**Background**

A consumer floor-care brand wants a household robot vacuum and mop with lidar, made under contract and sold under its own name. Its buyers have hard floors, rugs, pets and door thresholds, and want floors swept and wiped daily without attention. A station, developed separately, charges the robot and washes and wets its mopping cloth. The user empties the dust by hand.

**Goals**

- Sweep, vacuum and mop in one pass, with 12 kPa of suction at the fan.
- Press the mopping surface on the floor with at least 10 N in all, and wipe its working width without a gap.
- Carry the wet cloth over rugs at least 10 mm clear of the floor.
- Cross a 20 mm door threshold; drive at 0.25 m/s or more.
- Let long hair come off the main brush without cutting.
- Map rooms by a lidar that looks out to every side.
- Notice a push of 5 N on the front or a flank, and stop at stairs.
- Hold at least 0.2 L of dust.
- Run 2 hours on a charge; rated power 65 W.

**Constraints**

- 200,000 robots a year.
- Body within 400 mm in plan and 125 mm in height, to pass under furniture; cleaning tools may sweep past the body.
- At most 5 kg, since users carry it between floors.
- The robot backs onto the station. Its two charging points touch 155 mm apart and 71 mm above the floor. The charger suits a 14.4 V lithium-ion pack and gives 2 A, up to 17.2 V. Infrared beacons guide the approach.
- Indoor use among dust, hair and water from the cloth.
- IEC 60335-2-2; laser class 1 to IEC 60825-1.

# The design

Directions are as the robot drives. Forces use its full 4.5 kg, or 44 N.

**1. Sweep first, wipe last**

The side brushes and roller work ahead of the mops, because mops in front would wet the dust before it is picked up. The drive wheels stand near the middle, 256 mm apart, so the robot turns on the spot. One caster carries the nose.

Bin and battery compete for the front. Side by side they need 65 + 70.5 = 135.5 mm, but only about 121 mm lies between the roller's guard and the chassis's front edge. So the pack, 19.2 mm high, lies flat under the bin. The lid then comes to 90 mm and the lidar turret to 109.6 mm.

**2. Two mops that share the centre line**

Two round pads would touch at one point and wipe nothing there. I use rounded triangles on centres 140 mm apart, with corners at 77 mm and flanks at 62 mm. Each corner crosses the centre line.

Two separate motors could let corner meet corner: 2 × 77 = 154 mm on 140 mm centres. One brushless motor therefore drives both through meshing gears, and three keys let a mop fit only in phase.

Scrubbing needs about 12 N × 0.8 × 47 mm = 0.45 N m. The motor, geared 20.7 to 1, is rated for 0.55 N m at the mops.

**3. Pressing and lifting**

A spring gives each mop 0.28 N/mm × 19 mm = 5.3 N; with the weight of spindle, plate and pad that makes about 12 N for both. A self-locking worm motor rocks a cross shaft, whose two levers raise the spindles by 12 mm. For mopping they drop 3 mm clear, so only the springs and the weight press.

Raised, each spring gives 0.28 × 31 = 8.7 N, and a wet pad adds 2 N. The shaft needs 2 × 10.7 N × 30 mm = 0.64 N m; the motor is rated for 0.8 N m.

**4. Getting 20 mm up with mops on the floor**

The mops press 109 mm behind the axle and the caster stands 130 mm ahead, so mopping alone puts 12 × 109 / 130 = 10 N on the caster. With the centre of mass about 6 mm ahead of the axle it carries some 12 N. With 2 N on the roller, that leaves the tyres 18 N. The controller lifts the mops once it notices a threshold, but the nose may have met it by then.

- **Ramp.** Two chassis runners and the caster fork's bow form a 33° ramp that starts at 20 mm. Without friction it needs 12 × tan 33° = 7.8 N of push. A 45° ramp would need 12 N, too near the tyres' 14 N at a friction of 0.8 once the ramp's own friction is added.
- **Wheels.** They are 70 mm across, with lugs. A 20 mm edge meets them 15 mm below the axle; on a 50 mm wheel it would be 5 mm, with little to hook on. Climbing takes about 22 N × 31.6 mm = 0.70 N m a wheel, against a peak of 1.0 N m from a 370 motor through 64 to 1.
- **Arms.** Each wheel trails on a sprung arm with 26 mm of drop. The spring gives 9.5 N × 48.5 / 66 = 7 N at the tyre. A much stronger one would raise the body and take load off the mops.
- **Ballast.** A steel bar of 0.35 kg over the caster keeps it down when the mops are lifted. One of 0.11 kg, opposite the fan, brings load to the right wheel.

**5. A roller with one free end**

A roller held at both ends collects hair at both bearings. Mine is a cone, 45 to 32 mm across and 137 mm long, carried only at its large end. Hair works toward the tip, where the suction port lies. The unit floats 6 mm up over rugs.

It needs about 2 N × 0.8 × 22 mm = 0.035 N m; the drive is rated for 0.055 N m at 1,050 rpm. Two ball bearings, a 6801 and a 6800, carry the overhang.

**6. Air and energy**

Air passes a soft elbow, the bin, a pleated filter and a flat duct to a bought 45 W blower rated at 12 kPa. It leaves by 333 holes of 2 mm, or 1,046 mm², about five times the fan's mouth; the speaker stands behind a few of them.

Eight 18650 cells give 14.4 V × 5.2 Ah = 75 Wh. Two hours at 65 W would take 130 Wh, or 16 such cells in sets of four, and the bay holds eight.

**7. Touch, stairs and sight**

The bumper slides 4 mm and also swings about its front guides, so a knock on a flank breaks a light beam too. Six cliff sensors look down at the front and ahead of the tyres. A seventh looks down at the tail, in the gap between the mops, since reversing would otherwise rely on the map alone. Two cameras identify obstacles.

The rangefinder looks out at 93.3 mm, above the lid. Power reaches its turning head by induction and data by light, so no cable twists.

**Making, at 200,000 a year**

- *Injection moulding* for nearly all housings and gears, with 0.6° of general draft and rounded inside corners. PC-ABS V0 round the battery; PC-ABS and ABS for shells; clear PC for the bin; glass-filled nylon for gear cases and levers; acetal for gears.
- *Overmoulding* for tyres, roller fins and brush hubs.
- *Die casting* for the camera bracket and heat spreader.
- *Sintering* for motor pinions.
- *Cold heading* for the caster's stem and axle.
- *Stamping* for the charging contacts.
- *Sawn bar* for ballast and the rocker shaft; the mop spindles are also turned.
- *Die cutting* for foam, felt and rubber sheet.
- *Rubber moulding* for the bin's seal and the start key; *coiling* for the springs.
- *Bought:* motors, blower, pack, bearings, sensors, filter, bristles, pads and screws.

**Assembly and service**

1. Build the wheel, roller, mop and lidar modules on the bench. Phase the mop gears in a jig before closing their case.
2. Fit sensors, caster, wheel arms, springs, hoods and brush motors into the chassis.
3. Add the roller unit, main board, mop drive, fan and duct.
4. Plug the leads of these modules into the main board. Those to the wheel arms and roller unit have slack for their travel.
5. Set the bumper's strip on its guides, while they can be reached from above. Fit cameras and ballast, plug in and close the top shell with its lidar, then screw the bumper to its strip.
6. From below, fit battery, roller, guard, brushes and mops.
7. Drop in the bin and lay on the magnetic lid.

The user reaches bin, roller and mops without tools. Four screws free the battery cover.

**Check against the brief**

- *Body and mass:* met; 355 × 350 × 109.6 mm and 4.5 kg, within 400 × 400 × 125 mm and 5 kg. The larger pack brings it to about 4.7 kg, to be weighed, and makes it taller, for which 125 − 109.6 = 15 mm are left.
- *Suction 12 kPa:* the blower is rated for it, to be tested in the duct. Missed while mopping at full load, when the 65 W limit leaves the blower at most 65 − 34 = 31 W of its 45 W. A blower must be found that gives 12 kPa on these 31 W less what processors, cameras and lidar draw, perhaps at some loss of airflow.
- *Mop force:* met on the level; 12 N. With the mops 3 mm lower, 2 × 0.28 × 16 + 1.4 = 10.4 N are left, less friction on the keys; if a measurement there falls short, the springs must be stiffer.
- *No gap between mops:* met; each corner passes the centre line by 77 − 70 = 7 mm and wipes 64 mm along it, and the robot moves on only 33 mm before the same mop's next corner comes. They reach 147 mm sideways on a body of 175 mm, so the robot must swing its tail to wipe along a wall.
- *10 mm clear over rugs:* met on the level; 12 mm. On a threshold the rear rims touch once the nose has risen 12 × 130 / 186 = 8 mm.
- *20 mm threshold:* to be tested. Motor torque suffices, but I estimate that the tyres need a friction of 0.65 at first contact, and more once the tail rests on the mops; the lugs must also hook the edge. The bumper's strip hangs at 19.3 mm, so a full 20 mm edge meets it first and trips the bumper; the strip must end above 20 mm.
- *Speed:* met; 1.36 turns/s × π × 70 mm = 0.30 m/s, against 0.25.
- *Hair:* to be tested.
- *Lidar to every side:* missed behind the turret's three posts. Each shades laser and lens in turn, and the robot's movement must fill these gaps in. The brand has yet to be asked whether that will do.
- *5 N push:* to be tested. On the front the springs take 2 × 0.25 N/mm × 7.2 mm = 3.6 N, and friction adds to that.
- *Stairs:* to be tested, forward and in reverse. Backing up to a straight edge, the tail's sensor reaches it 161 + 7 = 168 mm before the axle does, which leaves 0.56 s at 0.30 m/s. A wheel can reach a slanting edge before that sensor, so the controller backs the robot only over floor it has just crossed, or from there onto the station. How slowly it must back, so that braking does not tip it over the edge, has to be tested, and so has whether splashes from the mops blind the sensor.
- *Dust:* met by volume; about 110 × 57 × 42 mm, less the lid's two grip wells, is 0.25 L. The inlet opens 16.5 mm above the bin's floor, which level dust reaches at 0.10 L, so how evenly dust fills the rest is to be tested; if badly, the inlet must move up.
- *2 hours:* missed at 65 W, where 75 Wh last 1.15 h. It needs an average below 37 W. To last at 65 W, the pack must have twelve cells of 3.5 Ah, 14.4 × 10.5 = 151 Wh, which add about 0.2 kg and lengthen the charge. The bay is full, so the four more must go under the filter's end of the bin, which has to grow taller to keep its 0.2 L of dust.
- *65 W:* missed if all cleaning and drive motors work at their ratings, about 79 W. Until the blower is changed, the controller slows the fan while mopping.
- *Station:* contacts met, at 155 and 71 mm, but about 7 mm inside the shell; ask whether the station's points reach them. Its 17.2 V exceed a full pack's 4 × 4.2 = 16.8 V, so the main board needs a charge control, which isn't in the model yet. Docking to be tested: the beacon receivers look ahead, so backing on must rely on the lidar, or a receiver must go in the tail.
- *Water, dust and hair inside:* to be tested. The lower mop bearings are sealed, but the chassis is open round their sleeves; if splashes enter, it needs a seal there.
- *Standards:* to be tested. The rangefinder and the wall sensor's line laser are both ordered as class 1; their makers' reports must show it.

With wet mops lifted, I estimate that the nose stays down only up to 0.8 m/s² or a 4.5° slope. Beyond that the robot leans back onto its mops, so the controller pulls away at no more than 0.4 m/s² while they are lifted.

The model below still has the old blower, pack and bumper strip, and no charge control. All four must be put right before release.

design.py (build123d, millimetres) builds the pieces and their assembly, and ends with product, the parts list, where each made piece names the folder of its shop programs. Part 1 of 5:

FILE: design.py
"""Robot vacuum and mop with lidar. It drives toward -y; its left is +x."""

import math

from build123d import *


SIDES = (1, -1)  # left and right

# Mouldings and their screws
WALL, FLOOR, THIN = 2.2, 3.0, 2.0
DRAFT, LEAD_IN, SHUT_OFF = 0.6, 0.4, 4  # an edge that the mould's parting climbs leans by the last
COVE = 0.9  # the radius of inside corners
PRESS, PIN_PRESS, KNURLED, PLAY, GLUED, GLUED_SEAT = 0.04, 0.025, 0.08, 0.25, 0.03, 0.1  # on diameter; a pressed ring or dowel is also shut in at both ends
BOSS_D, PILOT_D, PILOT_DEEP, CLEAR_D = 6.4, 2.3, 8.5, 3.2  # for 2.9 tapping screws
SMALL_BOSS_D, SMALL_PILOT_D, SMALL_CLEAR_D = 5.0, 1.75, 2.5  # for 2.2 tapping screws

# Body
RADIUS, HEIGHT = 175, 109.6
BELLY, FRONT_FLOOR, REAR_FLOOR, SKIRT_TOP = 11, 16, 25, 30
REAR_DECK = REAR_FLOOR + FLOOR
SEAM, GUTTER, DECK, LID_TOP, LID_T = 77, 80, 86, 90, 3.2
CHASSIS_FRONT_R, LID_FRONT_R = 167, 161
FRONT_WALL_R, FRONT_WALL = 163.6, (35, 62)  # behind the bumper, between these angles on each side
SHELL_END_Y, TONGUE_END_Y = 2, -12.9  # where the rear wall ends behind the bumper, and the foot of its tongue
SEAM_LINE = [(14, SEAM), (8, 84.5), (7.6, 95)]  # y and z of the lid's seam as it rises over the rear wall's ends
SHELL_OUTSIDE = [(RADIUS, SKIRT_TOP), (174.1, 56, 200), (171.4, SEAM - 0.2), (168.5, SEAM - 0.2, 0.6), (167.7, 82.5), (164.2, DECK)]  # r and z; a third number rounds the corner
SHELL_INSIDE = [(172.3, SKIRT_TOP), (171.3, 56, 200), (168.7, SEAM - 2.4, COVE), (166.5, SEAM - 2.2), (165.7, 81.6, 1.5), (163.2, DECK - THIN, 1.5)]
LID_OUTSIDE = [(171.35, SEAM + 0.2), (170, 87.7, 7.5), (152, LID_TOP, 50)]
SHELL_SCREWS, SHELL_SEAT = [(52, -133), (122, -94), (150, 43), (42, 155)], 74  # each side
MAGNETS, MAGNET_D, MAGNET_H = [(88, -118), (110, 105)], 6, 2  # each side
VENT_D, VENT_STEP, VENT_PITCH, VENT_COLUMNS, VENT_ROWS, VENT_Z = 2, 1.4, 3.5, 67, 5, 42.5  # staggered rows, in even steps of degrees round the rear wall
VENT_FIELD, VENT_SEAM = (262, 20), (0.6, 0.4)  # a seam runs round the vents; the speaker sounds through their left end
CONTACT_ANGLE, CONTACT_R, CONTACT_Z, CONTACT_SEAT = 152, 165.3, 71.3, 78  # at the rear
BEZEL, BEZEL_Z, BEZEL_TOP, BEZEL_RECESS, CONTACT_WINDOW = (27, 17.5), 73.3, (170.6, 83), 1.1, (19, 9.5)  # a sunk frame round each contact rises into a notch of the lid
CONTACT_W, CONTACT_H, CONTACT_T, CONTACT_FOOT, CONTACT_HOLE, CONTACT_BEND = 24, 13, 0.46, 14, 9, 1.5

# Bumper
BUMPER_Y, BUMPER_END_Y, BUMPER_TRAVEL, BUMPER_WALL = -5, -7, 4, 2.8
STRIP_BOTTOM, STRIP_TOP, BUMPER_LIP_R = 19.3, 29, 163.5
BUMPER_PROFILE = [(174.2, 20, 0), (175.6, 52, 250), (170.6, 87, 8), (150, 92.5, 0)]
STRIP_SCREW_R, STRIP_SCREW_ANGLES = 168.8, [6, 36, 56]  # each side
GUIDES, GUIDE_D, GUIDE_WASHER = [(78, -137), (162.2, -25)], 5.4, (CLEAR_D, 12, 0.8)  # each side
STRIP_RELIEF = -78, -52  # between these y the strip's flange is cut back, and swings clear of the wheel wells
BUMPER_SWAY, BUMPER_SWING = 1.6, 0.8  # a knock on a flank swings the bumper about the far front guide: so far at the rear guides, and in degrees
BUMPER_SPRING_X, BUMPER_SPRING_Z, BUMPER_SPRING_Y, BUMPER_SPRING_L = 65, 37, -156, 20
SPRING_CRADLE, SPRING_GUIDE = 14.5, 10  # so much of a bumper spring lies in the chassis, and so much on the bumper's peg
BUMP_SENSOR, BUMP_SENSOR_Z, BUMP_TRIP = (51, -148), 29, 1.2  # a flag breaks its beam after that travel
FASCIA_W, FASCIA_BOTTOM, FASCIA_TOP, FASCIA_T = 158, 42.3, 83.5, 1.2
WINDOW_W, WINDOW_H, WINDOW_CORNER, WINDOW_R, WINDOW_BACK = 88, 24, 8, 170.2, 165
MOUTH_W, MOUTH_H, WINDOW_GAP = 99, 31.5, 0.8
LENS_X, LENS_Z, LENS_D, LENS_L = 35, 61.5, 12, 9  # lenses and window stay behind the bumper at the end of its travel
LIGHT_PANE = (40, 5)
BRACKET_T, BRACKET_SCREW, BRACKET_SEAT = 2.5, (34, -134), 50.5
CAMERA_BOARD, CAMERA_BOARD_Y, CAMERA_BOARD_SCREW_X, CAMERA_PLUG, CAMERA_LINK = (56, 28), -155, 23, (10.4, 6.5), (-22, 8.6)
WALL_SLOT_Y, WALL_SLOT_Z, WALL_SLOT, WALL_SLOT_BEVEL = -48, 48, (20, 30), 2  # on the right

# Turret and lidar
TURRET_Y, CAP_R, CAP_BOTTOM, CAP_INSERT_R = 4, 39.5, 101.6, 37
CAGE_R, CAGE_FOOT_R, CAGE_SEAT, CAGE_SILL, POST_W = 31.5, 38.5, 82, 88.7, 5
POST_ANGLES, MICROPHONE_R = [0, 120, 240], 31.6
MICROPHONE_LEAD = (31, POST_ANGLES[2])  # radius and bearing of the flat cable behind a post
TRIM_IN, TRIM_OUT, TRIM_FACETS, DISH_R = 41, 46.5, 24, 53
ROTOR_R, ROTOR_TOP, ROTOR_TURN = 30.2, 101, -10
EYE_X, EYE_Z, EYE = 16.5, 93.3, (14.5, 9)
LIDAR_BASE, LIDAR_BEARING_Z, BELT_Z, TABLE_TOP = 70, 74, 76, 83
LIDAR_MOTOR_Y, LIDAR_SCREWS = -42, [(27, -38), (33, 33)]  # from the turret's axis
DRUM_R, PULLEY_R, BELT_D, TABLE_SCREWS = 28.4, 5.1, 1.5, [(0, 22), (0, -22)]
PANEL_W, PANEL_END, KEY_W, KEY_Y, KEY_L = 37, 88, 30, 68, 20
BUTTON_BOARD, BUTTON_BOARD_Z, BUTTON_SCREW, FLEX_Y = (26, 29), 82.6, (9, 57), 52.6

# Wheel modules; arm sizes are (rearward, upward) from the axle, and levels run outward from the arm's inner face
WHEEL_Y, WHEEL_R, WHEEL_W, HUB_R, LUGS = -7, 35, 20, 31, 20
ARM_X, ARM_W, ARM_DROP, ARM_THRUST = 97, 20, 23, 1.1  # collars of that height at the pivot hold the arm between the walls
ARM_PIVOT, SPRING_PEG, ARM_EAR = (-66, -7), (-69.5, 41.5), (20, 17)
WHEEL_TRAIN = [(0.6, 13, 52), (0.6, 13, 52), (0.8, 12, 48)]  # module, pinion, wheel, from the motor on
WHEEL_TRAIN_ANGLES = [180, 102, 182]  # where each pinion lies from its wheel
ARM_SCREWS = [(-50, -5), (-9, 23.4), ARM_EAR]
WELL_TOP, WELL_REAR, HOOD_LOW, HOOD_HIGH = WHEEL_R + ARM_PIVOT[1], 33, 74.5, 83
HOOD_SCREWS, HOOD_STEP_X, HOOD_SIDE_X, HOOD_CABLE = [(88, -62), (128.5, -76), (159, 14)], 124, 154.4, (139, -54)
GROMMET_HOLE, GROMMET_BORE, GROMMET_D, GROMMET_FLANGE = 16, 12, 21, 2  # for a 2 mm panel; the wheel's plug passes the bare hole
ARM_SPRING_X, ARM_SPRING_Y, ARM_SPRING_Z, ARM_SPRING_END_Y = 102.8, WHEEL_Y + SPRING_PEG[0] + 2.5, WHEEL_R + SPRING_PEG[1], 25
DROP_SWITCH, DROP_SWITCH_Z, PLUNGER, PLUNGER_TRAVEL = (113.4, -49), 72.4, (0, 2), 2.4  # the spring peg presses it in the last 2 mm of the wheel's 26 mm drop
SHIFT, BACKLASH = 0.3, 0.16  # of the module
GEAR_GATE_R = 6  # a lug on the hub of each compound gear carries its gate, clear of the bosses that the hub runs on

# Caster and side brushes
CASTER_Y, CASTER_TRAIL, CASTER_R, CASTER_W = -144.5, 7.5, 10, 16
CASTER_SEAT, CASTER_SCREW_Y, BUSH_D, STEM_D, STEM_TOP = 30.5, -11.5, 9, 5, 43
CASTER_ROOF, CHEEK = CASTER_SEAT + THIN, CASTER_W / 2 + 3.5
THRESHOLD, SKID_RAMP, FORK_D = 20, 33, 35.8  # a threshold's edge slides down two runners of the chassis and the fork's bow, both at this angle, to the roller
RUNNER_X, RUNNER_Y, RUNNER_L, RUNNER_T, RUNNER_TOP = 7, -171.2, 13, 2.8, 24.5
AXLE_D, AXLE_L = 3, 2 * CHEEK
AXLE_PROFILE = [(0, 0), (AXLE_D / 2 - 0.3, 0), (AXLE_D / 2, 0.5), (AXLE_D / 2, AXLE_L - 0.1), (AXLE_D / 2 + 0.1, AXLE_L), (2.5, AXLE_L), (2.5, AXLE_L + 0.7), (2.2, AXLE_L + 1), (0, AXLE_L + 1)]
STEM_FOOT = 2 * CASTER_R + 2.4
STEM_L = STEM_TOP + PLAY - STEM_FOOT
STEM_PROFILE = [(0, 0), (STEM_D / 2 - LEAD_IN, 0), (STEM_D / 2, 0.7), (STEM_D / 2, STEM_L - 0.2), (STEM_D / 2 + 0.2, STEM_L), (4, STEM_L), (4, STEM_L + 1.4), (3.6, STEM_L + 1.8),
                (0, STEM_L + 1.8)]
BRUSH, BRUSH_SEAT, BRUSH_R, BRUSH_ARM_R, BRUSH_SPREAD = (98, -98), 22, 76, 37, 123
BRUSH_TURNS = {1: 274, -1: 178}  # the first arm's bearing on each side
BRUSH_LINE = [(0, 15.2), (12, 14.4), (BRUSH_ARM_R, 8.6), (58, 3.2), (70, 1), (BRUSH_R, 1)]  # the middle of an arm and its tuft, whose tip the floor bends flat
BRUSH_HUB_TOP, BRUSH_SHAFT_D, BRUSH_SHAFT_L, BRUSH_HEX = 18.7, 6, 7.3, 5.2  # a hard boss in the soft hub is screwed on the shaft's hexagon
BRUSH_BOSS_Z, BRUSH_FLANGE, BRUSH_COLLAR = 12.8, (14.2, 15.2), (13.1, 16.3)

# Roller unit; drive sizes are (rearward, upward) from the roller, and levels run toward the left from the drive's face
ROLLER_L, ROLLER_BIG, ROLLER_TIP, ROLLER_FINS, FIN_H, ROLLER_GAP = 137, 22.5, 15.9, 5, 5.8, 1.5  # the gap lies between the roller and the drive's face
ROLLER_TILT = math.degrees(math.atan((ROLLER_BIG - ROLLER_TIP) / ROLLER_L))
ROLLER_AT = 70, -18, ROLLER_BIG * math.cos(math.radians(ROLLER_TILT)) + ROLLER_GAP * math.sin(math.radians(ROLLER_TILT))  # fins and bristles lie on the floor
BRISTLE_LEAD, BRISTLE_TWIST = 17, 36  # each row starts so many degrees after a fin, and winds hair toward the tip
ROLLER_TRAIN, ROLLER_TRAIN_ANGLES = [(0.8, 14, 44), (0.8, 14, 34)], [30, 30]
FLOAT_PIVOT, FLOAT_ANGLE, FLOAT_SAG, FLOAT_SADDLES = (60, 15.4), 5.7, 2, (-43.4, 20)  # the unit's weight presses the roller on the floor; it rises 6 and sinks 2
DRIVE_W, DRIVE_SCREWS, FRAME_SCREWS, FRAME_BOSS_L = 14, [(-23.4, -8.5), (22, 32.6), (40.7, 4.4)], [(12, 24.4), (-19.6, 19.6), (27.2, 0)], 13.5
FRAME_L, FRAME_R, GUARD_Z, GUARD_RAMP, LATCHES, LATCH_W = 161, 26, 4.5, (-20, 35), (-28, -132), 7.2  # the guard's ramp has a foot and an angle
HORN_TIP, HORN_W, HORN_WEB, HORN_LEVEL, HORN_CRANK = -37, 2.2, 1.8, 18.6, (-27, -28.2)  # a horn at each end of the unit carries that ramp on, up into the belly; the left one is cranked past the battery cover
HORN_NOTCH = (87.7, -57.8, -31)  # their room in the chassis: its inner x, its front y and, on the left, its rear y
BOSS_L, DOG_HEX, DOG_L, DOG_MAGNET_X, ROLLER_WASHER = 13, 21.15, 7.4, 7.6, (10.5, 20, 2)  # the washer is ISO 7089 M10
END_FLOAT = 0.3  # between a hub and its bearing
DOG_SLEEVE_D, DOG_FLANGE, DOG_FIT = 28, 1.4, PLAY  # the roller sits on the dog's sleeve at its mouth, and on the hexagon 18 further in
DOG_RIB_D, DOG_RIBS = 1.6, (30, 150, 270)  # three ribs take up the play; the thin sleeve gives between them
DOG_END = BOSS_L + END_FLOAT + DOG_L
ROLLER_PULL = DOG_END - ROLLER_GAP + 0.6  # so far the roller slides toward its tip, and then drops out
CHIMNEY, CHIMNEY_TOP = (-140, -106, -13, 7), 33.2
PIVOT_D, CAP_SCREW = 11, 9.6  # journals of the roller unit and of the mop rocker

# Battery, bin and air path
BATTERY, BAY_Y, BAY_TOP, BATTERY_SCREWS, BATTERY_CABLE = (149, 70.5, 19.2), -87.6, 38.2, [(22, -128.5), (80, -57)], (-66, -119.6)  # cells of 18.4 x 65.2; the protection board lies along the front
BATTERY_PAD, FLOOR_LIP, FELT_RING, GASKET_RIM, MUFFLER = (110, 50, 1.5), (150, 6.5, 1), (27, 34, 1.5), (3.2, 3), (22, 24, 10)
BIN_X, BIN_REAR, BIN_FRONT, BIN_TOP, FILTER_X, FILTER_T = 74, -54.6, -119.5, 83, 38, 10
BIN_WALL, PLUG_H, SEAL_GAP, SEAL_SQUEEZE, FINGER_WELL = 1.8, 2.2, 1.2, 0.35, (18, 26, 12)
GATE_WELL = (9, 0.7)  # a dimple in the chassis, for the gate's scar under the bin
BIN_LATCH_Y, BIN_LATCH_W, BIN_LATCH_Z, BIN_CATCH = -80, 17, 72, 0.7  # a loop at each end of the lid snaps under a lug of the bin
FLAP, FLAP_Z, FLAP_ROOT, FLAP_SWING = (34, 21, 0.5), 64, 70, 60  # a rubber flap shuts the inlet when the fan stops
INLET, OUTLET = (-66.5, -38.5, 56.5, 68.5), (51, 66.5, 67, 80)  # x and z of the bin's ports
FAN, FAN_R, FAN_BOTTOM, FAN_TOP, FAN_EYE, FAN_MOUTH = (119, 65), 29, 31, 61, 30, (14, 15)
FAN_MOUNT, MOUNT_SQUEEZE = (FAN_EYE, FAN_EYE + 9, 4.5), 1.5
DUCT_BOTTOM, DUCT_TOP, DUCT_MOUTH, DUCT_EAR, DUCT_SCREWS = 64, 81, -52.3, 5, [(42, 56), (86, 77)]

# Mops
MOP_X, MOP_Y, MOP_CORNER, MOP_FLANK, MOP_TURN = 70, 102, 77, 62, 72
MOP_LIFT, MOP_SAG, PAD_T, PLATE_T = 12, 3, 9, 2.4  # above and below the floor
MOP_TRAIN = [(0.6, 17, 60), (0.8, 18, 46), (0.8, 20, 46)]

# Mop drive and lift
MOP_MOTOR_X, MOP_MOTOR_D, MOP_MOTOR_TOP = 2.5, 45, 79
MOP_CASE_BOTTOM, MOP_CASE_TOP, MOP_CASE_R = 30, 56, 22.6
MOP_DECK = MOP_CASE_TOP + THIN
MOP_PIN_HOLE, MOP_PIN_SLOT = 4.05, 0.3  # in the cover; a slot runs on so far each way
MOP_LUGS, MOP_POSTS = [(92, 12.5), (92, -12.5), (36, 25), (36, -25)], [(50, -30), (34, 38)]  # each side, from the mops' line
MOP_MOTOR_EARS, LIFT_EARS, LIFT_CAN = [(-23.5, -29), (28.5, -29)], [(-15, 38), (15, 38)], (0, 41)
HEX, SPINDLE_BOTTOM, SPINDLE_TOP, CLIP_Z, SPRING_SEAT, HEAD_Z, HEAD_FLANGE = 6.35, 8, 67.5, 16.3, 42, 63, 68
MOP_KEYS, COLLAR_D, COLLAR_TOP, KEY_T, SLEEVE_BOTTOM = (0, 120, 240), 20.4, 29.6, 2, 24  # three keys in each output gear drive the plate's slotted collar, so a mop fits only in phase
GROOVE_D, GROOVE_W, CLIP_T, SPINDLE_THREAD = 5, 0.8, 0.7, 7  # for a DIN 6799 clip of size 5 and an M3 screw
ROCKER, ROCKER_L, LEVER_X, LEVER_T = (30, 68), 141, 61.5, 5
ROCKER_DOWN, ROCKER_UP = -5.7, 23.2  # down, the levers are clear of the heads, and the springs alone press the mops on the floor
ROCKER_SADDLE_X = LEVER_X - LEVER_T / 2 - BOSS_D / 2 - 0.3

# Boards and sensors
BOARD_AT, BOARD, BOARD_Z, BOARD_T = (-36, 31), (108, 70), 52, 1.6
BOARD_SCREWS = [(-49, 30), (49, 30), (-49, -2), (49, -2)]  # from the board's middle
PLUGS = {"battery": (-43, -28.5, 0), "right brush": (-29, -29, 0), "camera": (-18, -30, 0), "lidar": (-5.5, -30, 0), "left brush": (7, -29, 0),
         "left sensors": (22, -30, 0), "left wheel": (40.5, -29, 0), "left drop": (38, -21, 0), "right sensors": (-41.5, -5, 90), "carpet": (-50, -10.4, 90), "wall": (-50, -19, 90),
         "right drop": (-50, 5.8, 90), "right wheel": (-47.5, 17.8, 90), "roller": (47.5, -14, 90), "fan": (47.5, 14, 90), "charge": (-38, 29, 0), "speaker": (-28, 30, 0),
         "lift": (-15, 29, 0), "mop": (1, 29, 0), "button": (14, 30, 0), "microphones": (25, 30, 0), "tail": (40, 23, 0)}  # x, y and turn
CLIFFS, CLIFF, CLIFF_SEAT = [(34, -149, 13), (93, -121, 37), (140, -59.5, 0)], (14, 9), 19  # each side: x, y, turn; the last looks down ahead of the tyre's outer edge
TAIL_CLIFF = 0, 161  # one more, in the rear floor behind the mops
CARPET_SENSOR, SPEAKER_ANGLE, SPEAKER_R = (-85, -76), 133, 164.5
SPREADER_Z, SPREADER_T, PROCESSOR, THERMAL_PAD = 47.5, 2.5, (-19, 12), (20, 1.2)
ANTENNA, ANTENNA_AT, ANTENNA_SOCKET = (40, 10, 0.4), (-128, 62), (-68, 49)  # x and z on the right hood's rear wall; x and y on the processor module
WEIGHT, WEIGHT_Y, WEIGHT_Z, WEIGHT_SCREW_X, WEIGHT_HOLE = (92, 19.05, 25.4), -139.5, 55.7, 13, 3.4
TRIM_WEIGHT, TRIM_WEIGHT_AT, TRIM_WEIGHT_Z, REAR_RIB_TOP = (44, 12.7, WEIGHT[2]), (-122, 70.5), 35, 37  # it lies lengthwise in a notch of the right rear ribs

# Cable lanes: x beside the bin; on the left, y under the duct, x and y behind it, and how far the lane has sunk at both; on the right, y where it ends
LANES = {"brush": (81, -49, 17, -23.5, 21, 13, -45), "sensors": (85, -46, 21, -17.5, 10, 3, -5), "wheel": (89, -43, 25, -11.5, 21, 13, 28), "drop": (89, -43, 25, -11.5, 21, 13, 28)}
HOOD_FRONT, BEND = -87.3, 3.5  # the lane round the hood; a core's bend radius in diameters
SPEAKER_LANE, SPEAKER_FORKS, CHARGE_LANE, CHARGE_FORKS = (119, 78), (76, 44, -40), (123, 81), (28, -28)  # y and z, and x of the forks that keep these leads off the mop heads

# Ball bearings: bore, outside, width
BEARINGS = {"6800": (10, 19, 5), "6801": (12, 21, 5), "6804": (20, 32, 7), "6705": (25, 32, 4)}
BEARING_BOSS_D = 24.8

# Brushed motors: can, length, shaft, its length, boss, its height, screw pitch, thread
MOTORS = {"300": (24.4, 12.3, 2, 8, 6, 1.2, 17, 2), "370": (24.4, 30.8, 2, 8, 6.4, 1.7, 17, 2.5), "385": (27.7, 37.8, 2.3, 12, 10, 2, 16, 2.5)}
MOTOR_PITCH, ROLLER_MOTOR_PITCH, ROLLER_MOTOR_TURN = MOTORS["370"][6], MOTORS["385"][6], 120

# Springs: wire, outside, active coils, free length, fitted length
# The arms just stay on their stops while the mops press on the floor; a stronger arm spring would lift the mops.
ARM_SPRING = (0.7, 7, 46, 47, ARM_SPRING_END_Y - ARM_SPRING_Y)
MOP_SPRING = (0.7, 10.5, 8, 44, SPRING_SEAT - CLIP_Z - CLIP_T)  # 5.3 N; with the weight of spindle and pad, 12 N on both mops
BUMPER_SPRING = (0.5, 7, 9, 26, BUMPER_SPRING_L)


# ---------------------------------------------------------------- sketches and features

def polar(r, angle, about=(0, 0)):
    return about[0] + r * math.cos(math.radians(angle)), about[1] + r * math.sin(math.radians(angle))


def both(points):
    """The points on the left, then their twins on the right."""
    return [(side * p[0], *p[1:]) for side in SIDES for p in points]


def outline(*corners):
    """A polygon; a third number rounds that corner, and the long sweeps of the shells are parabolas."""
    if sum(a[0] * b[1] - a[1] * b[0] for a, b in zip(corners, corners[1:] + corners[:1])) < 0:
        corners = corners[::-1]
    points, runs = [Vector(c[0], c[1]) for c in corners], []
    for k, corner in enumerate(corners):
        here = points[k]
        back, on = (points[k - 1] - here).normalized(), (points[(k + 1) % len(points)] - here).normalized()
        if len(corner) > 2 and corner[2]:
            half = math.radians(back.get_angle(on)) / 2
            leg, sag = corner[2] / math.tan(half), corner[2] / math.sin(half) - corner[2]
            runs.append([here + back * leg, here + (back + on).normalized() * sag * (corner[2] < RADIUS), here + on * leg])
        else:
            runs.append([here])
    edges = []
    for corner, run, following in zip(corners, runs, runs[1:] + runs[:1]):
        if len(run) > 1:
            edges.append(Edge.make_three_point_arc(*run) if corner[2] < RADIUS else Edge.make_bezier(*run))
        if (following[0] - run[-1]).length > 1e-6:
            edges.append(Edge.make_line(run[-1], following[0]))
    return upward(Face(Wire(edges)))


def upward(face):
    return face if face.normal_at().Z > 0 else -face


def disc(d, at=(0, 0)):
    return Face(Wire.make_circle(d / 2, Plane((at[0], at[1], 0))))


def discs(d, points):
    return [disc(d, p) for p in points]


def slab(x0, x1, y0, y1, r=0):
    return outline((x0, y0, r), (x1, y0, r), (x1, y1, r), (x0, y1, r))


def tile(w, h, r=0, at=(0, 0), turn=0):
    return Pos(at[0], at[1]) * Rot(0, 0, turn) * slab(-w / 2, w / 2, -h / 2, h / 2, r)


def hexagon(across):
    return outline(*[polar(across / math.sqrt(3), 60 * k) for k in range(6)])


def hull(*circles):
    """The outline of a band round circles (centre, radius), given anticlockwise."""
    ways = []
    for (a, ra), (b, rb) in zip(circles, circles[1:] + circles[:1]):
        ways.append(math.degrees(math.atan2(b[1] - a[1], b[0] - a[0]) - math.acos((ra - rb) / math.dist(a, b))))
    edges = []
    for k, (centre, r) in enumerate(circles):
        start, end = ways[k - 1], ways[k - 1] + (ways[k] - ways[k - 1]) % 360
        after, r_after = circles[(k + 1) % len(circles)]
        edges.append(Edge.make_three_point_arc(*[polar(r, a, centre) for a in (start, (start + end) / 2, end)]))
        edges.append(Edge.make_line(polar(r, end, centre), polar(r_after, end, after)))
    return upward(Face(Wire(edges)))


def united(first, *others):
    return upward(first.fuse(*others).clean().face())


def shaft_flat(d):
    """The section of a motor's D shaft."""
    return upward((disc(d) & slab(-d, d, -d, d / 2 - 0.5)).face())


def grown(face, by):
    return upward(Face(face.outer_wire().offset_2d(by, kind=Kind.INTERSECTION)))


def drafted(face, z0, z1, draft=DRAFT, on=Plane.XY):
    """The face drawn from z0 to z1, narrowing on the way."""
    rise = Vector(0, 0, abs(z1 - z0))
    solid = Solid.extrude_taper(face, rise, draft) if draft else Solid.extrude(face, rise)
    return on * Pos(0, 0, z0) * (solid if z1 > z0 else solid.mirror(Plane.XY))


def rounded(face, z0, z1, radius, draft=DRAFT):
    """The face drawn from z0 to z1, with its far edge rounded."""
    solid = drafted(face, z0, z1, draft)
    return solid.fillet(radius, solid.edges().group_by(Axis.Z)[-1 if z1 > z0 else 0])


def inside_corners(part):
    """The edges along which two faces of the part meet in a sharp inside corner."""
    def sharp(pair):
        (first, edge), (second, _) = pair
        return first.normal_at(edge @ 0.5).cross(second.normal_at(edge @ 0.5)).dot(edge % 0.5) < -0.5

    meeting = {}
    for face in part.faces():
        for edge in face.edges():
            meeting.setdefault(edge, []).append((face, edge))
    return ShapeList(edge for edge, pair in meeting.items() if len(pair) == 2 and sharp(pair))


def coves(builder, longer=0):
    """Rounds the inside corners that the last feature has made."""
    new = builder.edges(Select.LAST)
    fillet([edge for edge in inside_corners(builder.part) if edge in new and edge.length > longer], COVE)


def pad(faces, z0, z1, draft=DRAFT, on=Plane.XY, mode=Mode.ADD):
    add([drafted(face, z0, z1, draft, on) for face in (faces if isinstance(faces, list) else [faces])], mode=mode)


def pocket(faces, z0, z1, draft=DRAFT, on=Plane.XY):
    pad(faces, z0, z1, draft, on, Mode.SUBTRACT)


def holes(d, points, z0, z1, on=Plane.XY):
    pocket(discs(d, points), z0, z1, 0, on)


def bore(d, points, mouth, end):
    """A cored hole that has its size at the far end, and widens toward the mouth."""
    pocket(discs(d + flare(end - mouth), points), mouth, end)


def bearing_seat(d, points, mouth, shoulder):
    """A bore into which a bearing's outer ring is glued, with its lead-in."""
    r, land = (d + GLUED_SEAT) / 2, mouth + math.copysign(LEAD_IN, shoulder - mouth)
    for at in points:
        turn((0, mouth), (r + LEAD_IN, mouth), (r, land), (r, shoulder), (0, shoulder), at=at, mode=Mode.SUBTRACT)


def fence(face, z0, z1, thick):
    """A wall along the outline, drafted on both sides."""
    return drafted(face, z0, z1) - drafted(grown(face, -thick), z1, z0)


def spun(face, at=(0, 0)):
    """The (r, z) section turned about an upright axis."""
    return Pos(at[0], at[1]) * Solid.revolve(Plane.XZ * face, 360, Axis.Z)


def turn(*corners, at=(0, 0), mode=Mode.ADD):
    add(spun(outline(*corners), at), mode=mode)


def flare(height):
    """What draft adds to a diameter over that height."""
    return 2 * abs(height) * math.tan(math.radians(DRAFT))


def bosses(points, root, tip, d=BOSS_D, pilot=PILOT_D, deep=PILOT_DEEP):
    pad(discs(d + flare(tip - root), points), root, tip)
    pocket(discs(pilot, points), tip, tip - math.copysign(deep, tip - root))


def small_bosses(points, root, tip, deep=5.5):
    bosses(points, root, tip, SMALL_BOSS_D, SMALL_PILOT_D, deep)


def saddle(x, y, root, top):
    """Two screw bosses and the web between them, for half a journal along x."""
    pad(tile(3.6, 2 * CAP_SCREW, 0, (x, y)), root, top)
    bosses([(x, y - CAP_SCREW), (x, y + CAP_SCREW)], root, top)


def forks(xs, y, root, z, d):
    """Slotted tabs, into which a lead that runs along x at that height is pushed."""
    way = math.copysign(1, z - root)
    pad([tile(2, 6, 0, (x, y)) for x in xs], root, z + 2 * way)
    pocket([tile(3, d + 0.2, 0, (x, y)) for x in xs], z + 2 * way, z - (d / 2 + 0.1) * way)


def teeth(module, count, shift=0.0):
    """An involute spur gear of 20 degrees, with a tooth on +x."""
    pressure, pitch = math.radians(20), module * count / 2
    base, root, tip = pitch * math.cos(pressure), pitch + (shift - 1.25) * module, pitch + (shift + 1) * module

    def half(r):
        roll = math.acos(min(base / r, 1))
        thick = (math.pi / 2 + 2 * shift * math.tan(pressure) - BACKLASH / 2) / count
        return math.degrees(thick + math.tan(pressure) - pressure - math.tan(roll) + roll)

    low, edges = max(root, base), []
    radii = [low, (low + tip) / 2, tip]
    for k in range(count):
        middle = 360 * k / count
        rise, fall = [polar(r, middle - half(r)) for r in radii], [polar(r, middle + half(r)) for r in radii[::-1]]
        heel, toe = polar(root, middle - half(low)), polar(root, middle + half(low))
        if low > root:
            edges += [Edge.make_line(heel, rise[0]), Edge.make_line(fall[2], toe)]
        edges += [Edge.make_three_point_arc(*rise), Edge.make_line(rise[2], fall[0]), Edge.make_three_point_arc(*fall),
                  Edge.make_line(toe, polar(root, middle + 360 / count - half(low)))]
    return upward(Face(Wire(edges)))


def axles(train, angles):
    """The axles of a train, from its output at the origin back to the motor."""
    places = [(0, 0)]
    for (module, pinion, wheel), angle in zip(train[::-1], angles[::-1]):
        places.append(polar(module * (pinion + wheel) / 2, angle, places[-1]))
    return places


def meshed(angle, count, other, way, near=0.0):
    """How a gear stands that lies that way from a gear of count teeth at angle."""
    turned, pitch = way + 180 + 180 / other - (angle - way) * count / other, 360 / other
    return turned + pitch * round((near - turned) / pitch)


def phases(train, angles, output=0.0):
    """How the gears of a train stand, from its output back to the motor."""
    turns = [output]
    for (_, pinion, wheel), angle in zip(train[::-1], angles[::-1]):
        turns.append(meshed(turns[-1], wheel, pinion, angle))
    return turns


def on_rim(r, angle):
    """The point at that radius, so many degrees from straight ahead toward the left."""
    return polar(r, angle - 90)


WHEEL_AXLES = axles(WHEEL_TRAIN, WHEEL_TRAIN_ANGLES)
ROLLER_AXLES = axles(ROLLER_TRAIN, ROLLER_TRAIN_ANGLES)
ROLLER_FRAME = Pos(*ROLLER_AT) * Rot(0, -ROLLER_TILT, 0)
MOP_FIRST_X = MOP_TRAIN[0][0] * MOP_TRAIN[0][2] / 2  # the two first gears mesh on the centre line
MOP_SECOND_X = MOP_FIRST_X + MOP_TRAIN[1][0] * sum(MOP_TRAIN[1][1:]) / 2
MOP_MOTOR = MOP_MOTOR_X, -math.sqrt((MOP_TRAIN[0][0] * sum(MOP_TRAIN[0][1:]) / 2) ** 2 - (MOP_FIRST_X - MOP_MOTOR_X) ** 2)
STRIP_SCREWS = both([polar(STRIP_SCREW_R, a - 90, (0, BUMPER_Y)) for a in STRIP_SCREW_ANGLES])
CAGE_SCREWS = [on_rim(35, a + 60) for a in POST_ANGLES]
CONTACT_FACES = both([on_rim(CONTACT_R, CONTACT_ANGLE)])
CONTACT_SCREWS = both([on_rim(CONTACT_R - CONTACT_HOLE, CONTACT_ANGLE)])
BOARD_POSTS = [(BOARD_AT[0] + x, BOARD_AT[1] + y) for x, y in BOARD_SCREWS]
FLOAT_JOURNALS = [(ROLLER_FRAME * Pos(w, *FLOAT_PIVOT)).position for w in FLOAT_SADDLES]
PIVOT_Y = WHEEL_Y + ARM_PIVOT[0]
INLET_SIZE, OUTLET_SIZE = [(x1 - x0, z1 - z0) for x0, x1, z0, z1 in (INLET, OUTLET)]
WEIGHT_SCREWS = both([(WEIGHT_SCREW_X, WEIGHT_Y)])
TRIM_WEIGHT_SCREWS = [(TRIM_WEIGHT_AT[0], TRIM_WEIGHT_AT[1] + way * WEIGHT_SCREW_X) for way in (1, -1)]
CAMERA_BOARD_HOLES = both([(CAMERA_BOARD_SCREW_X, 0)])
BUTTON_BOARD_HOLES = both([(BUTTON_SCREW[0], BUTTON_SCREW[1] - KEY_Y)])


def behind_mops(points):
    return [(x, y + MOP_Y) for x, y in points]


def round_turret(points):
    return [(x, y + TURRET_Y) for x, y in points]


# ---------------------------------------------------------------- chassis and shells

def underside(lift=0.0, lean=1.5):
    """The room under the chassis, with its roof raised by lift. lean: that of the wall round the mops."""
    belly, front, rear = BELLY + lift, FRONT_FLOOR + lift, REAR_FLOOR + lift
    with BuildPart(mode=Mode.PRIVATE) as room:
        turn((0, -10), (280, -10), (280, rear), (RADIUS - lift / 4, rear), (150 - lift / 4, belly), (0, belly))
        steps = outline((-260, -10), (260, -10), (260, rear), (42 - lift / 2, rear), (26 - lift / 2, belly), (-58 + lift / 4, belly), (-70 + lift / 4, front), (-260, front))
        pad(steps, -260, 260, 0, Plane.YZ)
        pad(discs(2 * (MOP_CORNER + 1.8 + lift + rear * math.tan(math.radians(lean))), both([(MOP_X, MOP_Y)])), 0, rear, lean)  # the mops' recess
    return room.part


def shell_plan(inset=0.0, front=-14):
    """The rear shell from above: its chamfered ends, and the tongues that run on behind the bumper."""
    end = [(166.8 - inset, front), (166.8 - inset, SHELL_END_Y + inset), (170 - inset / 2, SHELL_END_Y + inset), (182 - inset / 2, SHELL_END_Y + 14 + inset), (182, 185)]
    return outline(*end, *[(-x, y) for x, y in end[::-1]])


def well_plan(side=1):
    corners = [(93.6, -84, 3.5), (120.4, -84, 3.5), (120.4, -70, 1), (150, -70, 4), (HOOD_SIDE_X, -63, 4), (HOOD_SIDE_X, WELL_REAR, 4), (93.6, WELL_REAR, 3.5)]
    return outline(*[(side * x, y, r) for x, y, r in corners])


def bin_plan(grow=0.0):
    x, rear, front = BIN_X + grow, BIN_REAR + grow, BIN_FRONT - grow
    return outline((x, rear, 4 + grow), (-x, rear, 4 + grow), (-x, front + 14, 8 + grow), (0, front - 2, 120), (x, front + 14, 8 + grow))


def battery_cover_plan(grow=0.0):
    ears = [hull((p, 5.5 + grow), (q, 5.5 + grow)) for p, q in zip(both(BATTERY_SCREWS), both([(22, -110), (66, -60)]))]
    return united(tile(BATTERY[0] + 6 + 2 * grow, BATTERY[1] + 2.5 + 2 * grow, 3, (0, BAY_Y)), *ears)


def rib(start, end, thick=2.4):
    return slab(start[0] - thick / 2, end[0] + thick / 2, start[1] - thick / 2, end[1] + thick / 2)


def cliff_places():
    """x, y, turn and seat of each cliff sensor."""
    return [(side * x, y, side * turned, CLIFF_SEAT) for side in SIDES for x, y, turned in CLIFFS] + [(*TAIL_CLIFF, 0, REAR_DECK)]


def runner(x):
    """A rib ahead of the caster's socket, which lifts the nose until the fork's bow is over a threshold."""
    tip, waist = (RUNNER_Y, THRESHOLD), RUNNER_TOP - 1.5  # it is drafted both ways from here
    heel = polar(RUNNER_L, -SKID_RAMP, tip)
    plan = slab(x - RUNNER_T / 2, x + RUNNER_T / 2, RUNNER_Y, heel[0])
    ramp = drafted(outline(polar(1, 180 - SKID_RAMP, tip), heel, (heel[0], RUNNER_TOP), (RUNNER_Y - 1, RUNNER_TOP)), x - RUNNER_T, x + RUNNER_T, 0, Plane.YZ)
    return (drafted(plan, waist, RUNNER_TOP) + drafted(plan, waist, BELLY)) & ramp

def make_chassis():
    bay = BATTERY[0] + 1.4, BATTERY[1] + 1.3
    tall = [(BOARD_POSTS, SPREADER_Z), (behind_mops(both(MOP_POSTS)), MOP_CASE_TOP), (DUCT_SCREWS, DUCT_BOTTOM), (both([BRACKET_SCREW]), BRACKET_SEAT)]
    with BuildPart() as chassis:
        # the tray, with the grey skirt round its rear half
        turn((0, BELLY), (RADIUS + 0.2, BELLY), (RADIUS - 0.1, SKIRT_TOP), (0, SKIRT_TOP))
        add(spun(outline((0, 12), (172.3, 12), (172.7, 31), (0, 31))) - underside(FLOOR), mode=Mode.SUBTRACT)
        add(drafted(united(shell_plan(), disc(2 * CHASSIS_FRONT_R + 0.4)), BELLY, 32), mode=Mode.INTERSECT)
        # wheel wells, front walls, the ribs under the board and the fan's cradle, all rounded into the floor
        sector = drafted(outline((0, 0), *[on_rim(200, a) for a in FRONT_WALL]), BELLY, GUTTER)
        walls = [fence(well_plan(), BELLY, WELL_TOP, 2.1), fence(disc(2 * FRONT_WALL_R), BELLY, GUTTER - THIN - 0.2, 2.8) & sector]
        add(walls + [wall.mirror(Plane.YZ) for wall in walls])
        pad([rib((-88, 13.6), (22, 13.6)), rib((-88, 45), (20, 45)), rib((-88, 74), (84, 74)), *[rib((x, 13.6), (x, 74)) for x in (-66, -36, -6)]], BELLY, 33.5)
        fillet(inside_corners(chassis.part), COVE)
        add(fence(disc(2 * FAN_R + 6, FAN), BELLY, FAN_BOTTOM + 7, 2.45) - drafted(slab(90, 150, 20, 43), FAN_BOTTOM + 8, 0))
        coves(chassis)
        # ribs behind the mop drive and in the right rear corner
        ribs = [((-101, 131), (100, 131)), *[((x, 131), (x, y)) for x, y in both([(20, 167), (66, 154)])]]
        ribs += [((x, 44), (x, y)) for x, y in ((-101, 131), (-122, 108), (-140, 83))] + [((x, y), (-101, y)) for x, y in ((-154, 58), (-140, 83), (-122, 108))]
        pad([rib(*ends, 2.7) for ends in ribs], BELLY, REAR_RIB_TOP)
        coves(chassis)
        # posts; those that stand free on the floor are rounded into it
        pad(discs(10.6, both(SHELL_SCREWS[::3])), BELLY, SHELL_SEAT)
        coves(chassis)
        pad(discs(10.6, both(SHELL_SCREWS[1:3])), BELLY, SHELL_SEAT)
        for points, top in tall:
            bosses(points, BELLY, top)
        # the trim weight's seat, with a lead-in
        pocket(grown(tile(*TRIM_WEIGHT[:2], 0, TRIM_WEIGHT_AT, 90), PLAY), TRIM_WEIGHT_Z, REAR_RIB_TOP, -15)
        bosses(TRIM_WEIGHT_SCREWS, BELLY, TRIM_WEIGHT_Z, BOSS_D + 0.4, deep=7.6)
        # the lower halves of the arms' pivots
        pad([tile(5, 9, 1, p) for p in both([(ARM_X - 4.4, PIVOT_Y), (ARM_X + ARM_W + 4.4, PIVOT_Y)])], BELLY, WELL_TOP)
        bosses(both(HOOD_SCREWS), BELLY, WELL_TOP)
        for x, y in both([(ARM_SPRING_X, ARM_SPRING_END_Y)]):  # an arm spring hooks on this post; the hood's roof then shuts the hook in
            half = [(5, -2.6, 0), (5, 0.2, 0), (1.4, 0.2, COVE), (1.4, 2.9, COVE), (5, 2.9, 0), (5, 5.7, 0)]
            pad(outline(*[(x + side * dx, y + dy, r) for side in SIDES for dx, dy, r in half[::side]]), BELLY, ARM_SPRING_Z - 4)
            pad(slab(x - 0.75, x + 0.75, y - 0.04, y + 4.8), ARM_SPRING_Z - 4, HOOD_HIGH - THIN - 0.3)
        # battery bay; its roof is the bin's floor
        pad(tile(bay[0] + 2 * FLOOR, bay[1] + 2 * WALL, 4, (0, BAY_Y)), BELLY, BAY_TOP)
        coves(chassis)
        pad(battery_cover_plan(2.6), BELLY, FRONT_FLOOR + FLOOR)
        well = drafted(bin_plan(3.4), BAY_TOP - 1, BIN_TOP - 1) - rounded(bin_plan(0.8), BIN_TOP - 1, BAY_TOP, COVE)
        add(Pos(0, 0.25) * well - drafted(slab(-90, 90, BIN_REAR - 6, -40), BIN_TOP, BAY_TOP + 6))  # the gaskets press the bin on this well's front wall
        coves(chassis)
        pocket([tile(8, BIN_LATCH_W + 2, 0, p) for p in both([(BIN_X + 2, BIN_LATCH_Y)])], BIN_TOP, BIN_LATCH_Z - 6)
        pad(slab(INLET[0] - 7, INLET[1] + 7, DUCT_MOUTH - 0.45, DUCT_MOUTH + 2.8), BELLY, INLET[3] + 3)  # holds the suction elbow
        pocket(slab(INLET[0] - 1.7, INLET[1] + 1.7, -56, -48), INLET[3] + 4, INLET[2] - 1.5)
        pad(discs(BOSS_D + 0.4, both(BATTERY_SCREWS)), BELLY, FRONT_FLOOR + 10.5)
        # caster socket and side brush seats
        pad(disc(41.8, (0, CASTER_Y)), BELLY, CASTER_ROOF + FLOOR)
        pad(slab(-11, 11, CASTER_Y + 17, BIN_FRONT - 2), BELLY, CASTER_ROOF + FLOOR)
        pad(disc(BUSH_D + 5.4, (0, CASTER_Y)), CASTER_ROOF, STEM_TOP + 2.6 + THIN)
        coves(chassis)
        pad(disc(BOSS_D, (0, CASTER_Y + CASTER_SCREW_Y)), CASTER_ROOF, CASTER_ROOF + PILOT_DEEP + THIN)
        for x, y in WEIGHT_SCREWS:
            pad([tile(12, 2.4, 0, (x + math.copysign(6, x), y)), slab(x - 1.2, x + 1.2, y - 11, BIN_FRONT - 1.2)], FRONT_FLOOR + 1, WEIGHT_Z)
        bosses(WEIGHT_SCREWS, CASTER_ROOF, WEIGHT_Z)
        pad(discs(30, both([BRUSH])), BELLY, BRUSH_SEAT)
        # ties of the front walls, bumper guides, spring seats and switch stands
        for side in SIDES:
            post = Vector(side * SHELL_SCREWS[1][0], SHELL_SCREWS[1][1])
            pad(tile(6, 5, 0, tuple(post.normalized() * (FRONT_WALL_R - 5)), math.degrees(math.atan2(post.Y, post.X))), BELLY, SHELL_SEAT - 1)
        pad(discs(8.6, both(GUIDES[:1])) + [tile(2.6, 19, 1, (x, y - 1)) for x, y in both(GUIDES[1:])] + discs(GUIDE_D + 0.6, both(GUIDES[1:])), BELLY, STRIP_TOP - WALL - 0.1)
        bosses(both(GUIDES), BELLY, STRIP_TOP + 0.3, GUIDE_D - 0.2, deep=9.4)
        seat = BUMPER_SPRING_Y + BUMPER_SPRING_L
        for x, _ in both([(BUMPER_SPRING_X, seat)]):  # a cradle: two cheeks, a back and a rib under the spring
            cheeks = [slab(x + dx - 1.15, x + dx + 1.15, seat - SPRING_CRADLE, seat + 1) for dx in (-4.8, 4.8)]
            pad(cheeks + [slab(x - 5.95, x + 5.95, seat - 0.25, seat + 2.4)], BELLY, BUMPER_SPRING_Z + 5)
            pad(slab(x - 1.1, x + 1.1, seat - SPRING_CRADLE, seat + 1), BELLY, BUMPER_SPRING_Z - BUMPER_SPRING[1] / 2 - 0.05)
        add([fence(tile(11, 9, 2.5, p), BELLY, BUMP_SENSOR_Z, THIN) for p in both([BUMP_SENSOR])])
        # sensor pockets
        add([drafted(tile(CLIFF[0] + 4, CLIFF[1] + 4, 3, p[:2], p[2]), BELLY, p[3] + 6) for p in cliff_places()] + [drafted(disc(14, CARPET_SENSOR), BELLY, CLIFF_SEAT + 6)])
        # saddles, and the ring that centres the fan's foam
        for journal in FLOAT_JOURNALS:
            saddle(journal.X, journal.Y, BELLY, journal.Z)
        add(fence(disc(FAN_EYE - 0.2, FAN), BELLY, REAR_DECK + 1.2, THIN))
        add(underside(), mode=Mode.SUBTRACT)
        add([runner(side * RUNNER_X) for side in SIDES])
        # what is open from below
        pocket(battery_cover_plan(0.4), BELLY - 1, FRONT_FLOOR)
        pocket(tile(6, 3.8, 0, (0, BAY_Y + BATTERY[1] / 2)), BELLY - 1, FRONT_FLOOR)  # a notch for the scar of the cover's gate
        add(rounded(tile(*bay, 1.3, (0, BAY_Y)), BELLY, BAY_TOP - THIN, COVE), mode=Mode.SUBTRACT)
        pocket(disc(GATE_WELL[0], (0, BAY_Y)), BAY_TOP, BAY_TOP - GATE_WELL[1], 60)
        pocket(discs(PILOT_D, both(BATTERY_SCREWS)), FRONT_FLOOR, FRONT_FLOOR + PILOT_DEEP)
        add(rounded(disc(37.2, (0, CASTER_Y)), BELLY, CASTER_ROOF, COVE), mode=Mode.SUBTRACT)
        pocket(disc(BUSH_D + 0.15, (0, CASTER_Y)), CASTER_ROOF, STEM_TOP + 2.6)
        pocket(disc(PILOT_D, (0, CASTER_Y + CASTER_SCREW_Y)), CASTER_ROOF, CASTER_ROOF + PILOT_DEEP)
        add([rounded(seat, BELLY, BRUSH_SEAT - FLOOR, COVE) for seat in discs(25.6, both([BRUSH]))], mode=Mode.SUBTRACT)
        pocket(discs(7.6, both(SHELL_SCREWS)), BELLY, SHELL_SEAT - FLOOR)
        for points, top in tall:
            pocket(discs(3.9, points), BELLY, top - PILOT_DEEP - 1.5)
        # openings
        slot = [(96.4, -81.4), (117.7, -81.4), (117.7, -46), (141, -46), (141, 30), (117, 30), (117, 20), (96.4, 20)]
        pocket([outline(*[(side * x, y) for x, y in slot]) for side in SIDES], WELL_TOP + 1, BELLY - 1)
        inner, front, rear = HORN_NOTCH
        notch = [(inner, -49.4), (inner, front), (93, front)]
        pocket(outline(*[(-x, y) for x, y in notch[::-1]], *notch, (93, rear), (90.5, rear), (90.5, 27), (65, 27), (65, 12), (-93, 12)), WELL_TOP + 1, BELLY - 1)
        holes(30, both([(MOP_X, MOP_Y)]), BELLY, SKIRT_TOP)
        holes(CLEAR_D, both(SHELL_SCREWS), BELLY, SHELL_SEAT)
        pocket(tile(13, 6.6, 1.5, BATTERY_CABLE), BELLY, BAY_TOP, 0)  # the battery's plug passes here
        holes(BRUSH_SHAFT_D + 3.2, both([BRUSH]), BELLY, BRUSH_SEAT)
        holes(2.8, both([(BRUSH[0], BRUSH[1] + dy) for dy in (-MOTOR_PITCH / 2, MOTOR_PITCH / 2)]), BELLY, BRUSH_SEAT)
        add([drafted(tile(CLIFF[0] + GLUED_SEAT, CLIFF[1] + GLUED_SEAT, 1.5, p[:2], p[2]), p[3] + 6, p[3]) for p in cliff_places()], mode=Mode.SUBTRACT)
        add([drafted(tile(CLIFF[0] - 3, CLIFF[1] - 3, 1, p[:2], p[2]), BELLY, p[3], 0) for p in cliff_places()], mode=Mode.SUBTRACT)
        holes(10.1, [CARPET_SENSOR], CLIFF_SEAT - 1, CLIFF_SEAT + 6)
        holes(8, [CARPET_SENSOR], BELLY, CLIFF_SEAT)
        for side in SIDES:
            holes(4.1, [(PIVOT_Y, WELL_TOP)], side * (ARM_X - 5.2), side * (ARM_X + ARM_W + 5.2), Plane.YZ)
        for w in FLOAT_SADDLES:
            holes(PIVOT_D + PLAY, [FLOAT_PIVOT], w - 5, w + 4, ROLLER_FRAME * Plane.YZ.location)
    return chassis.part


def make_battery_cover():
    with BuildPart() as cover:
        pad(battery_cover_plan(), FRONT_FLOOR, FRONT_FLOOR - THIN, 3)
        holes(CLEAR_D, both(BATTERY_SCREWS), BELLY, FRONT_FLOOR)
    return cover.part


def ahead_of_seam(gap):
    """All that lies outside the lid's front edge and ahead of its seam."""
    side_view = outline((-200, SEAM - 1), (SEAM_LINE[0][0] + 0.8 + gap, SEAM - 1), *[(y + gap, z) for y, z in SEAM_LINE[1:]], (-200, 95))
    return drafted(side_view, -200, 200, 0, Plane.YZ) - drafted(disc(2 * (LID_FRONT_R + 0.3 - gap)), SEAM - 2, 96, -DRAFT if gap < 0 else DRAFT)


def rear_wall(depth):
    """All that lies so deep under the rear wall's outer face, or deeper."""
    return spun(outline((0, SKIRT_TOP), *[(r - depth, *rest) for r, *rest in (*SHELL_OUTSIDE[:3], BEZEL_TOP)], (0, BEZEL_TOP[1])))


def from_behind(face, reach, draft=0.0):
    """The face (x, z) drawn forward from behind the robot, to that y."""
    return drafted(face, -RADIUS - 5, -reach, draft, Plane.XZ)


def bezels(grow=0.0):
    return [from_behind(tile(BEZEL[0] + 2 * grow, BEZEL[1] + 2 * grow, 5 + grow, (x, BEZEL_Z)), 130) for x, _ in CONTACT_FACES]


def rear_openings(allowance=0.0):
    """Vents and the windows of the charging contacts, all cored from the rear."""
    rows = [(VENT_COLUMNS - row % 2, VENT_Z + (row - (VENT_ROWS - 1) / 2) * VENT_PITCH) for row in range(VENT_ROWS)]
    spots = [(polar(RADIUS, 90 + (k - (count - 1) / 2) * VENT_STEP)[0], z) for count, z in rows for k in range(count)]
    pins = [from_behind(disc(VENT_D - 2 * allowance, (x, z)), math.sqrt(171 ** 2 - x * x) - 2) for x, z in spots]
    return pins + [from_behind(tile(*CONTACT_WINDOW, 3.5, (x, CONTACT_Z)), y - 7, 0.5) for x, y in CONTACT_FACES]


def ahead_of_tongues():
    """The room under the gutter and ahead of the tongues' leaning ends."""
    return drafted(slab(-190, 190, -190, TONGUE_END_Y), SKIRT_TOP, GUTTER - THIN, SHUT_OFF)


def make_top_shell(allowance=0.0):
    """allowance: what the mould adds to each face of the rear wall and of its vents."""
    under = DECK - THIN
    inside = [(r - allowance, *rest) for r, *rest in SHELL_INSIDE[:2]] + SHELL_INSIDE[2:]
    outside = [(r + allowance, *rest) for r, *rest in SHELL_OUTSIDE[:2]] + SHELL_OUTSIDE[2:]
    with BuildPart(mode=Mode.PRIVATE) as room:
        turn((0, SKIRT_TOP), *inside, (0, under))
        pad(shell_plan(WALL, -20), SKIRT_TOP, DECK, mode=Mode.INTERSECT)
        pad(slab(-190, 190, -190, SHELL_END_Y + WALL + 0.6), GUTTER - THIN, DECK, 0, mode=Mode.SUBTRACT)
        turn((0, 70), (158.4, 70), (156.8, under, COVE), (0, under))
    with BuildPart() as shell:
        # rear wall and deck
        turn((0, SKIRT_TOP), *outside, (0, DECK))
        add(spun(outline((150, SEAM - 1), (170, SEAM - 1), SHELL_OUTSIDE[2], *LID_OUTSIDE[1:], (150, LID_TOP))) & ahead_of_seam(-0.3))  # its ends rise beside the lid
        pad(shell_plan(front=-17), SKIRT_TOP, LID_TOP, mode=Mode.INTERSECT)
        pocket(slab(-190, 190, -190, SHELL_END_Y + 0.7), LID_TOP + 1, GUTTER)
        # front deck, with a gutter under the bumper's lip
        turn((0, GUTTER - THIN), (166, GUTTER - THIN), (165.9, GUTTER), (159.6, GUTTER, COVE), (158.8, DECK), (0, DECK))
        add([bezel & spun(outline((160, SEAM - 0.2), SHELL_OUTSIDE[2], BEZEL_TOP, (160, BEZEL_TOP[1]))) for bezel in bezels()])
        add(room.part, mode=Mode.SUBTRACT)
        add(ahead_of_tongues(), mode=Mode.SUBTRACT)
        # turret well, button pocket and bin opening
        add(rounded(disc(2 * (TRIM_IN + 1.6), (0, TURRET_Y)), under, CAGE_SEAT - THIN, 2 * COVE))
        coves(shell)
        add(rounded(disc(2 * (TRIM_IN - 0.4), (0, TURRET_Y)), DECK, CAGE_SEAT, COVE), mode=Mode.SUBTRACT)
        holes(2 * CAGE_R, [(0, TURRET_Y)], LIDAR_BASE, DECK)
        holes(SMALL_CLEAR_D, round_turret(CAGE_SCREWS), LIDAR_BASE, DECK)
        pad(tile(BUTTON_BOARD[0] + 5, BUTTON_BOARD[1] + 5, 3, (0, KEY_Y)), under, BUTTON_BOARD_Z - 1.6)
        pad(tile(12, 8, 2, (0, FLEX_Y)), under, BUTTON_BOARD_Z - 1.6)
        pocket(tile(BUTTON_BOARD[0] + 1, BUTTON_BOARD[1] + 1, 1.5, (0, KEY_Y)), DECK, BUTTON_BOARD_Z)
        pad(discs(SMALL_BOSS_D, both([BUTTON_SCREW])), BUTTON_BOARD_Z - 1, BUTTON_BOARD_Z - 8)
        pocket(discs(SMALL_PILOT_D, both([BUTTON_SCREW])), BUTTON_BOARD_Z, BUTTON_BOARD_Z - 6.6)
        pocket(tile(7, 3, 1, (0, FLEX_Y)), DECK, BUTTON_BOARD_Z - 2)
        pad(bin_plan(3.2), under, under - 0.6)
        pocket([bin_plan(1.2)] + [tile(4.4, BIN_LATCH_W + 2, 1, p) for p in both([(BIN_X + 1.2, BIN_LATCH_Y)])], LIDAR_BASE, DECK, 0)
        # bosses and magnet seats
        bosses(both(SHELL_SCREWS), under, SHELL_SEAT)
        bosses(round_turret(both(LIDAR_SCREWS)), under, LIDAR_BASE + THIN)
        bosses(CONTACT_SCREWS, under, CONTACT_SEAT + CONTACT_T, deep=6.3)
        forks(CHARGE_FORKS, CHARGE_LANE[0], under, CHARGE_LANE[1], 1.6)
        pad(discs(MAGNET_D + 3.6, both(MAGNETS)), under, under - 1.6)
        holes(MAGNET_D + 0.1, both(MAGNETS), DECK, DECK - MAGNET_H - 0.1)
        field = tile(*VENT_FIELD, 5, (0, VENT_Z))
        add(from_behind(field, 100) - from_behind(grown(field, -VENT_SEAM[0]), 100) - rear_wall(VENT_SEAM[1]), mode=Mode.SUBTRACT)
        add([bezel - rear_wall(BEZEL_RECESS) for bezel in bezels(-1.5)], mode=Mode.SUBTRACT)
        add(rear_openings(allowance), mode=Mode.SUBTRACT)
    return shell.part


def panel_plan(grow=0.0):
    return slab(-PANEL_W / 2 - grow, PANEL_W / 2 + grow, 40, PANEL_END + grow, 7 + grow)


def make_lid():
    under = LID_TOP - LID_T
    with BuildPart() as lid:
        turn((0, under), (152, under), (157, DECK + 0.3), (164.7, DECK + 0.3, 1.5), (168.3, 82.8, 1.5), (169.2, SEAM + 0.2), *LID_OUTSIDE, (0, LID_TOP))
        add(ahead_of_seam(0), mode=Mode.SUBTRACT)
        add(spun(outline((158, LID_TOP + 0.05), (170, 86.6), (170, 92), (158, 92)), (0, 6)) & drafted(slab(-190, 190, -190, 20), 80, 95, 0), mode=Mode.SUBTRACT)  # front bevel
        turn((0, under + 0.5), (0, DECK + 0.2), (TRIM_OUT + 2.5, DECK + 0.2), (DISH_R + 3, under + 0.5), at=(0, TURRET_Y))
        turn((0, 80), (TRIM_OUT + 0.3, 80), (TRIM_OUT + 0.4, 88.2), (DISH_R, LID_TOP), (DISH_R, 92), (0, 92), at=(0, TURRET_Y), mode=Mode.SUBTRACT)
        pocket(panel_plan(0.4), LID_TOP, DECK, 1)
        add(bezels(0.3), mode=Mode.SUBTRACT)
        pad(discs(MAGNET_D + 2.6, both(MAGNETS)), under, DECK)
        holes(MAGNET_D + 0.1, both(MAGNETS), DECK, DECK + MAGNET_H)
    return lid.part


def make_contact():
    """Own frame: the face looks toward -y, the foot lies on z = 0."""
    t, r = CONTACT_T, CONTACT_BEND
    with BuildPart() as contact:
        pad(outline((0, -CONTACT_H), (t, -CONTACT_H), (t, 0, r), (CONTACT_FOOT, 0), (CONTACT_FOOT, t), (0, t, r + t)), -CONTACT_W / 2, CONTACT_W / 2, 0, Plane.YZ)
        holes(CLEAR_D, [(0, CONTACT_HOLE)], -1, 1)
    return contact.part


# ---------------------------------------------------------------- bumper and cameras

def barrel(inset=0.0):
    """The bumper's outer form as a solid ring, or one that lies so far inside it."""
    foot, belly, shoulder, lip = BUMPER_PROFILE
    section = outline((lip[0], foot[1]), (foot[0] - inset, foot[1]), (belly[0] - inset, belly[1], belly[2]),
                      (shoulder[0] - 0.9 * inset, shoulder[1] - 0.8 * inset, shoulder[2] - inset), (lip[0], lip[1] - inset))
    return Pos(0, BUMPER_Y) * Rot(0, 0, 90) * spun(section)


def fascia_plan(grow=0.0):
    return slab(-FASCIA_W / 2 - grow, FASCIA_W / 2 + grow, FASCIA_BOTTOM - grow, FASCIA_TOP + grow, 11 + grow)


def mouth(grow=0.0):
    """The bevelled opening round the camera window."""
    def loop(w, h, corner, depth):
        edges = tile(w + 2 * grow, h + 2 * grow, corner + grow).outer_wire().order_edges()
        return Wire([Edge.make_spline([(p.X, depth(p.X), LENS_Z + p.Y) for p in (e @ (k / 8) for k in range(9))], parameters=list(range(9))) for e in edges])

    def arc(r):
        return lambda x: BUMPER_Y - math.sqrt(r * r - x * x)

    inner = WINDOW_W + 2 * WINDOW_GAP, WINDOW_H + 2 * WINDOW_GAP, WINDOW_CORNER + WINDOW_GAP
    return Solid.make_loft([loop(MOUTH_W + 1, MOUTH_H + 1, 9.5, lambda x: -190), loop(MOUTH_W, MOUTH_H, 9, arc(175.2)), loop(*inner, arc(WINDOW_R)), loop(*inner, lambda x: -155)], ruled=True)
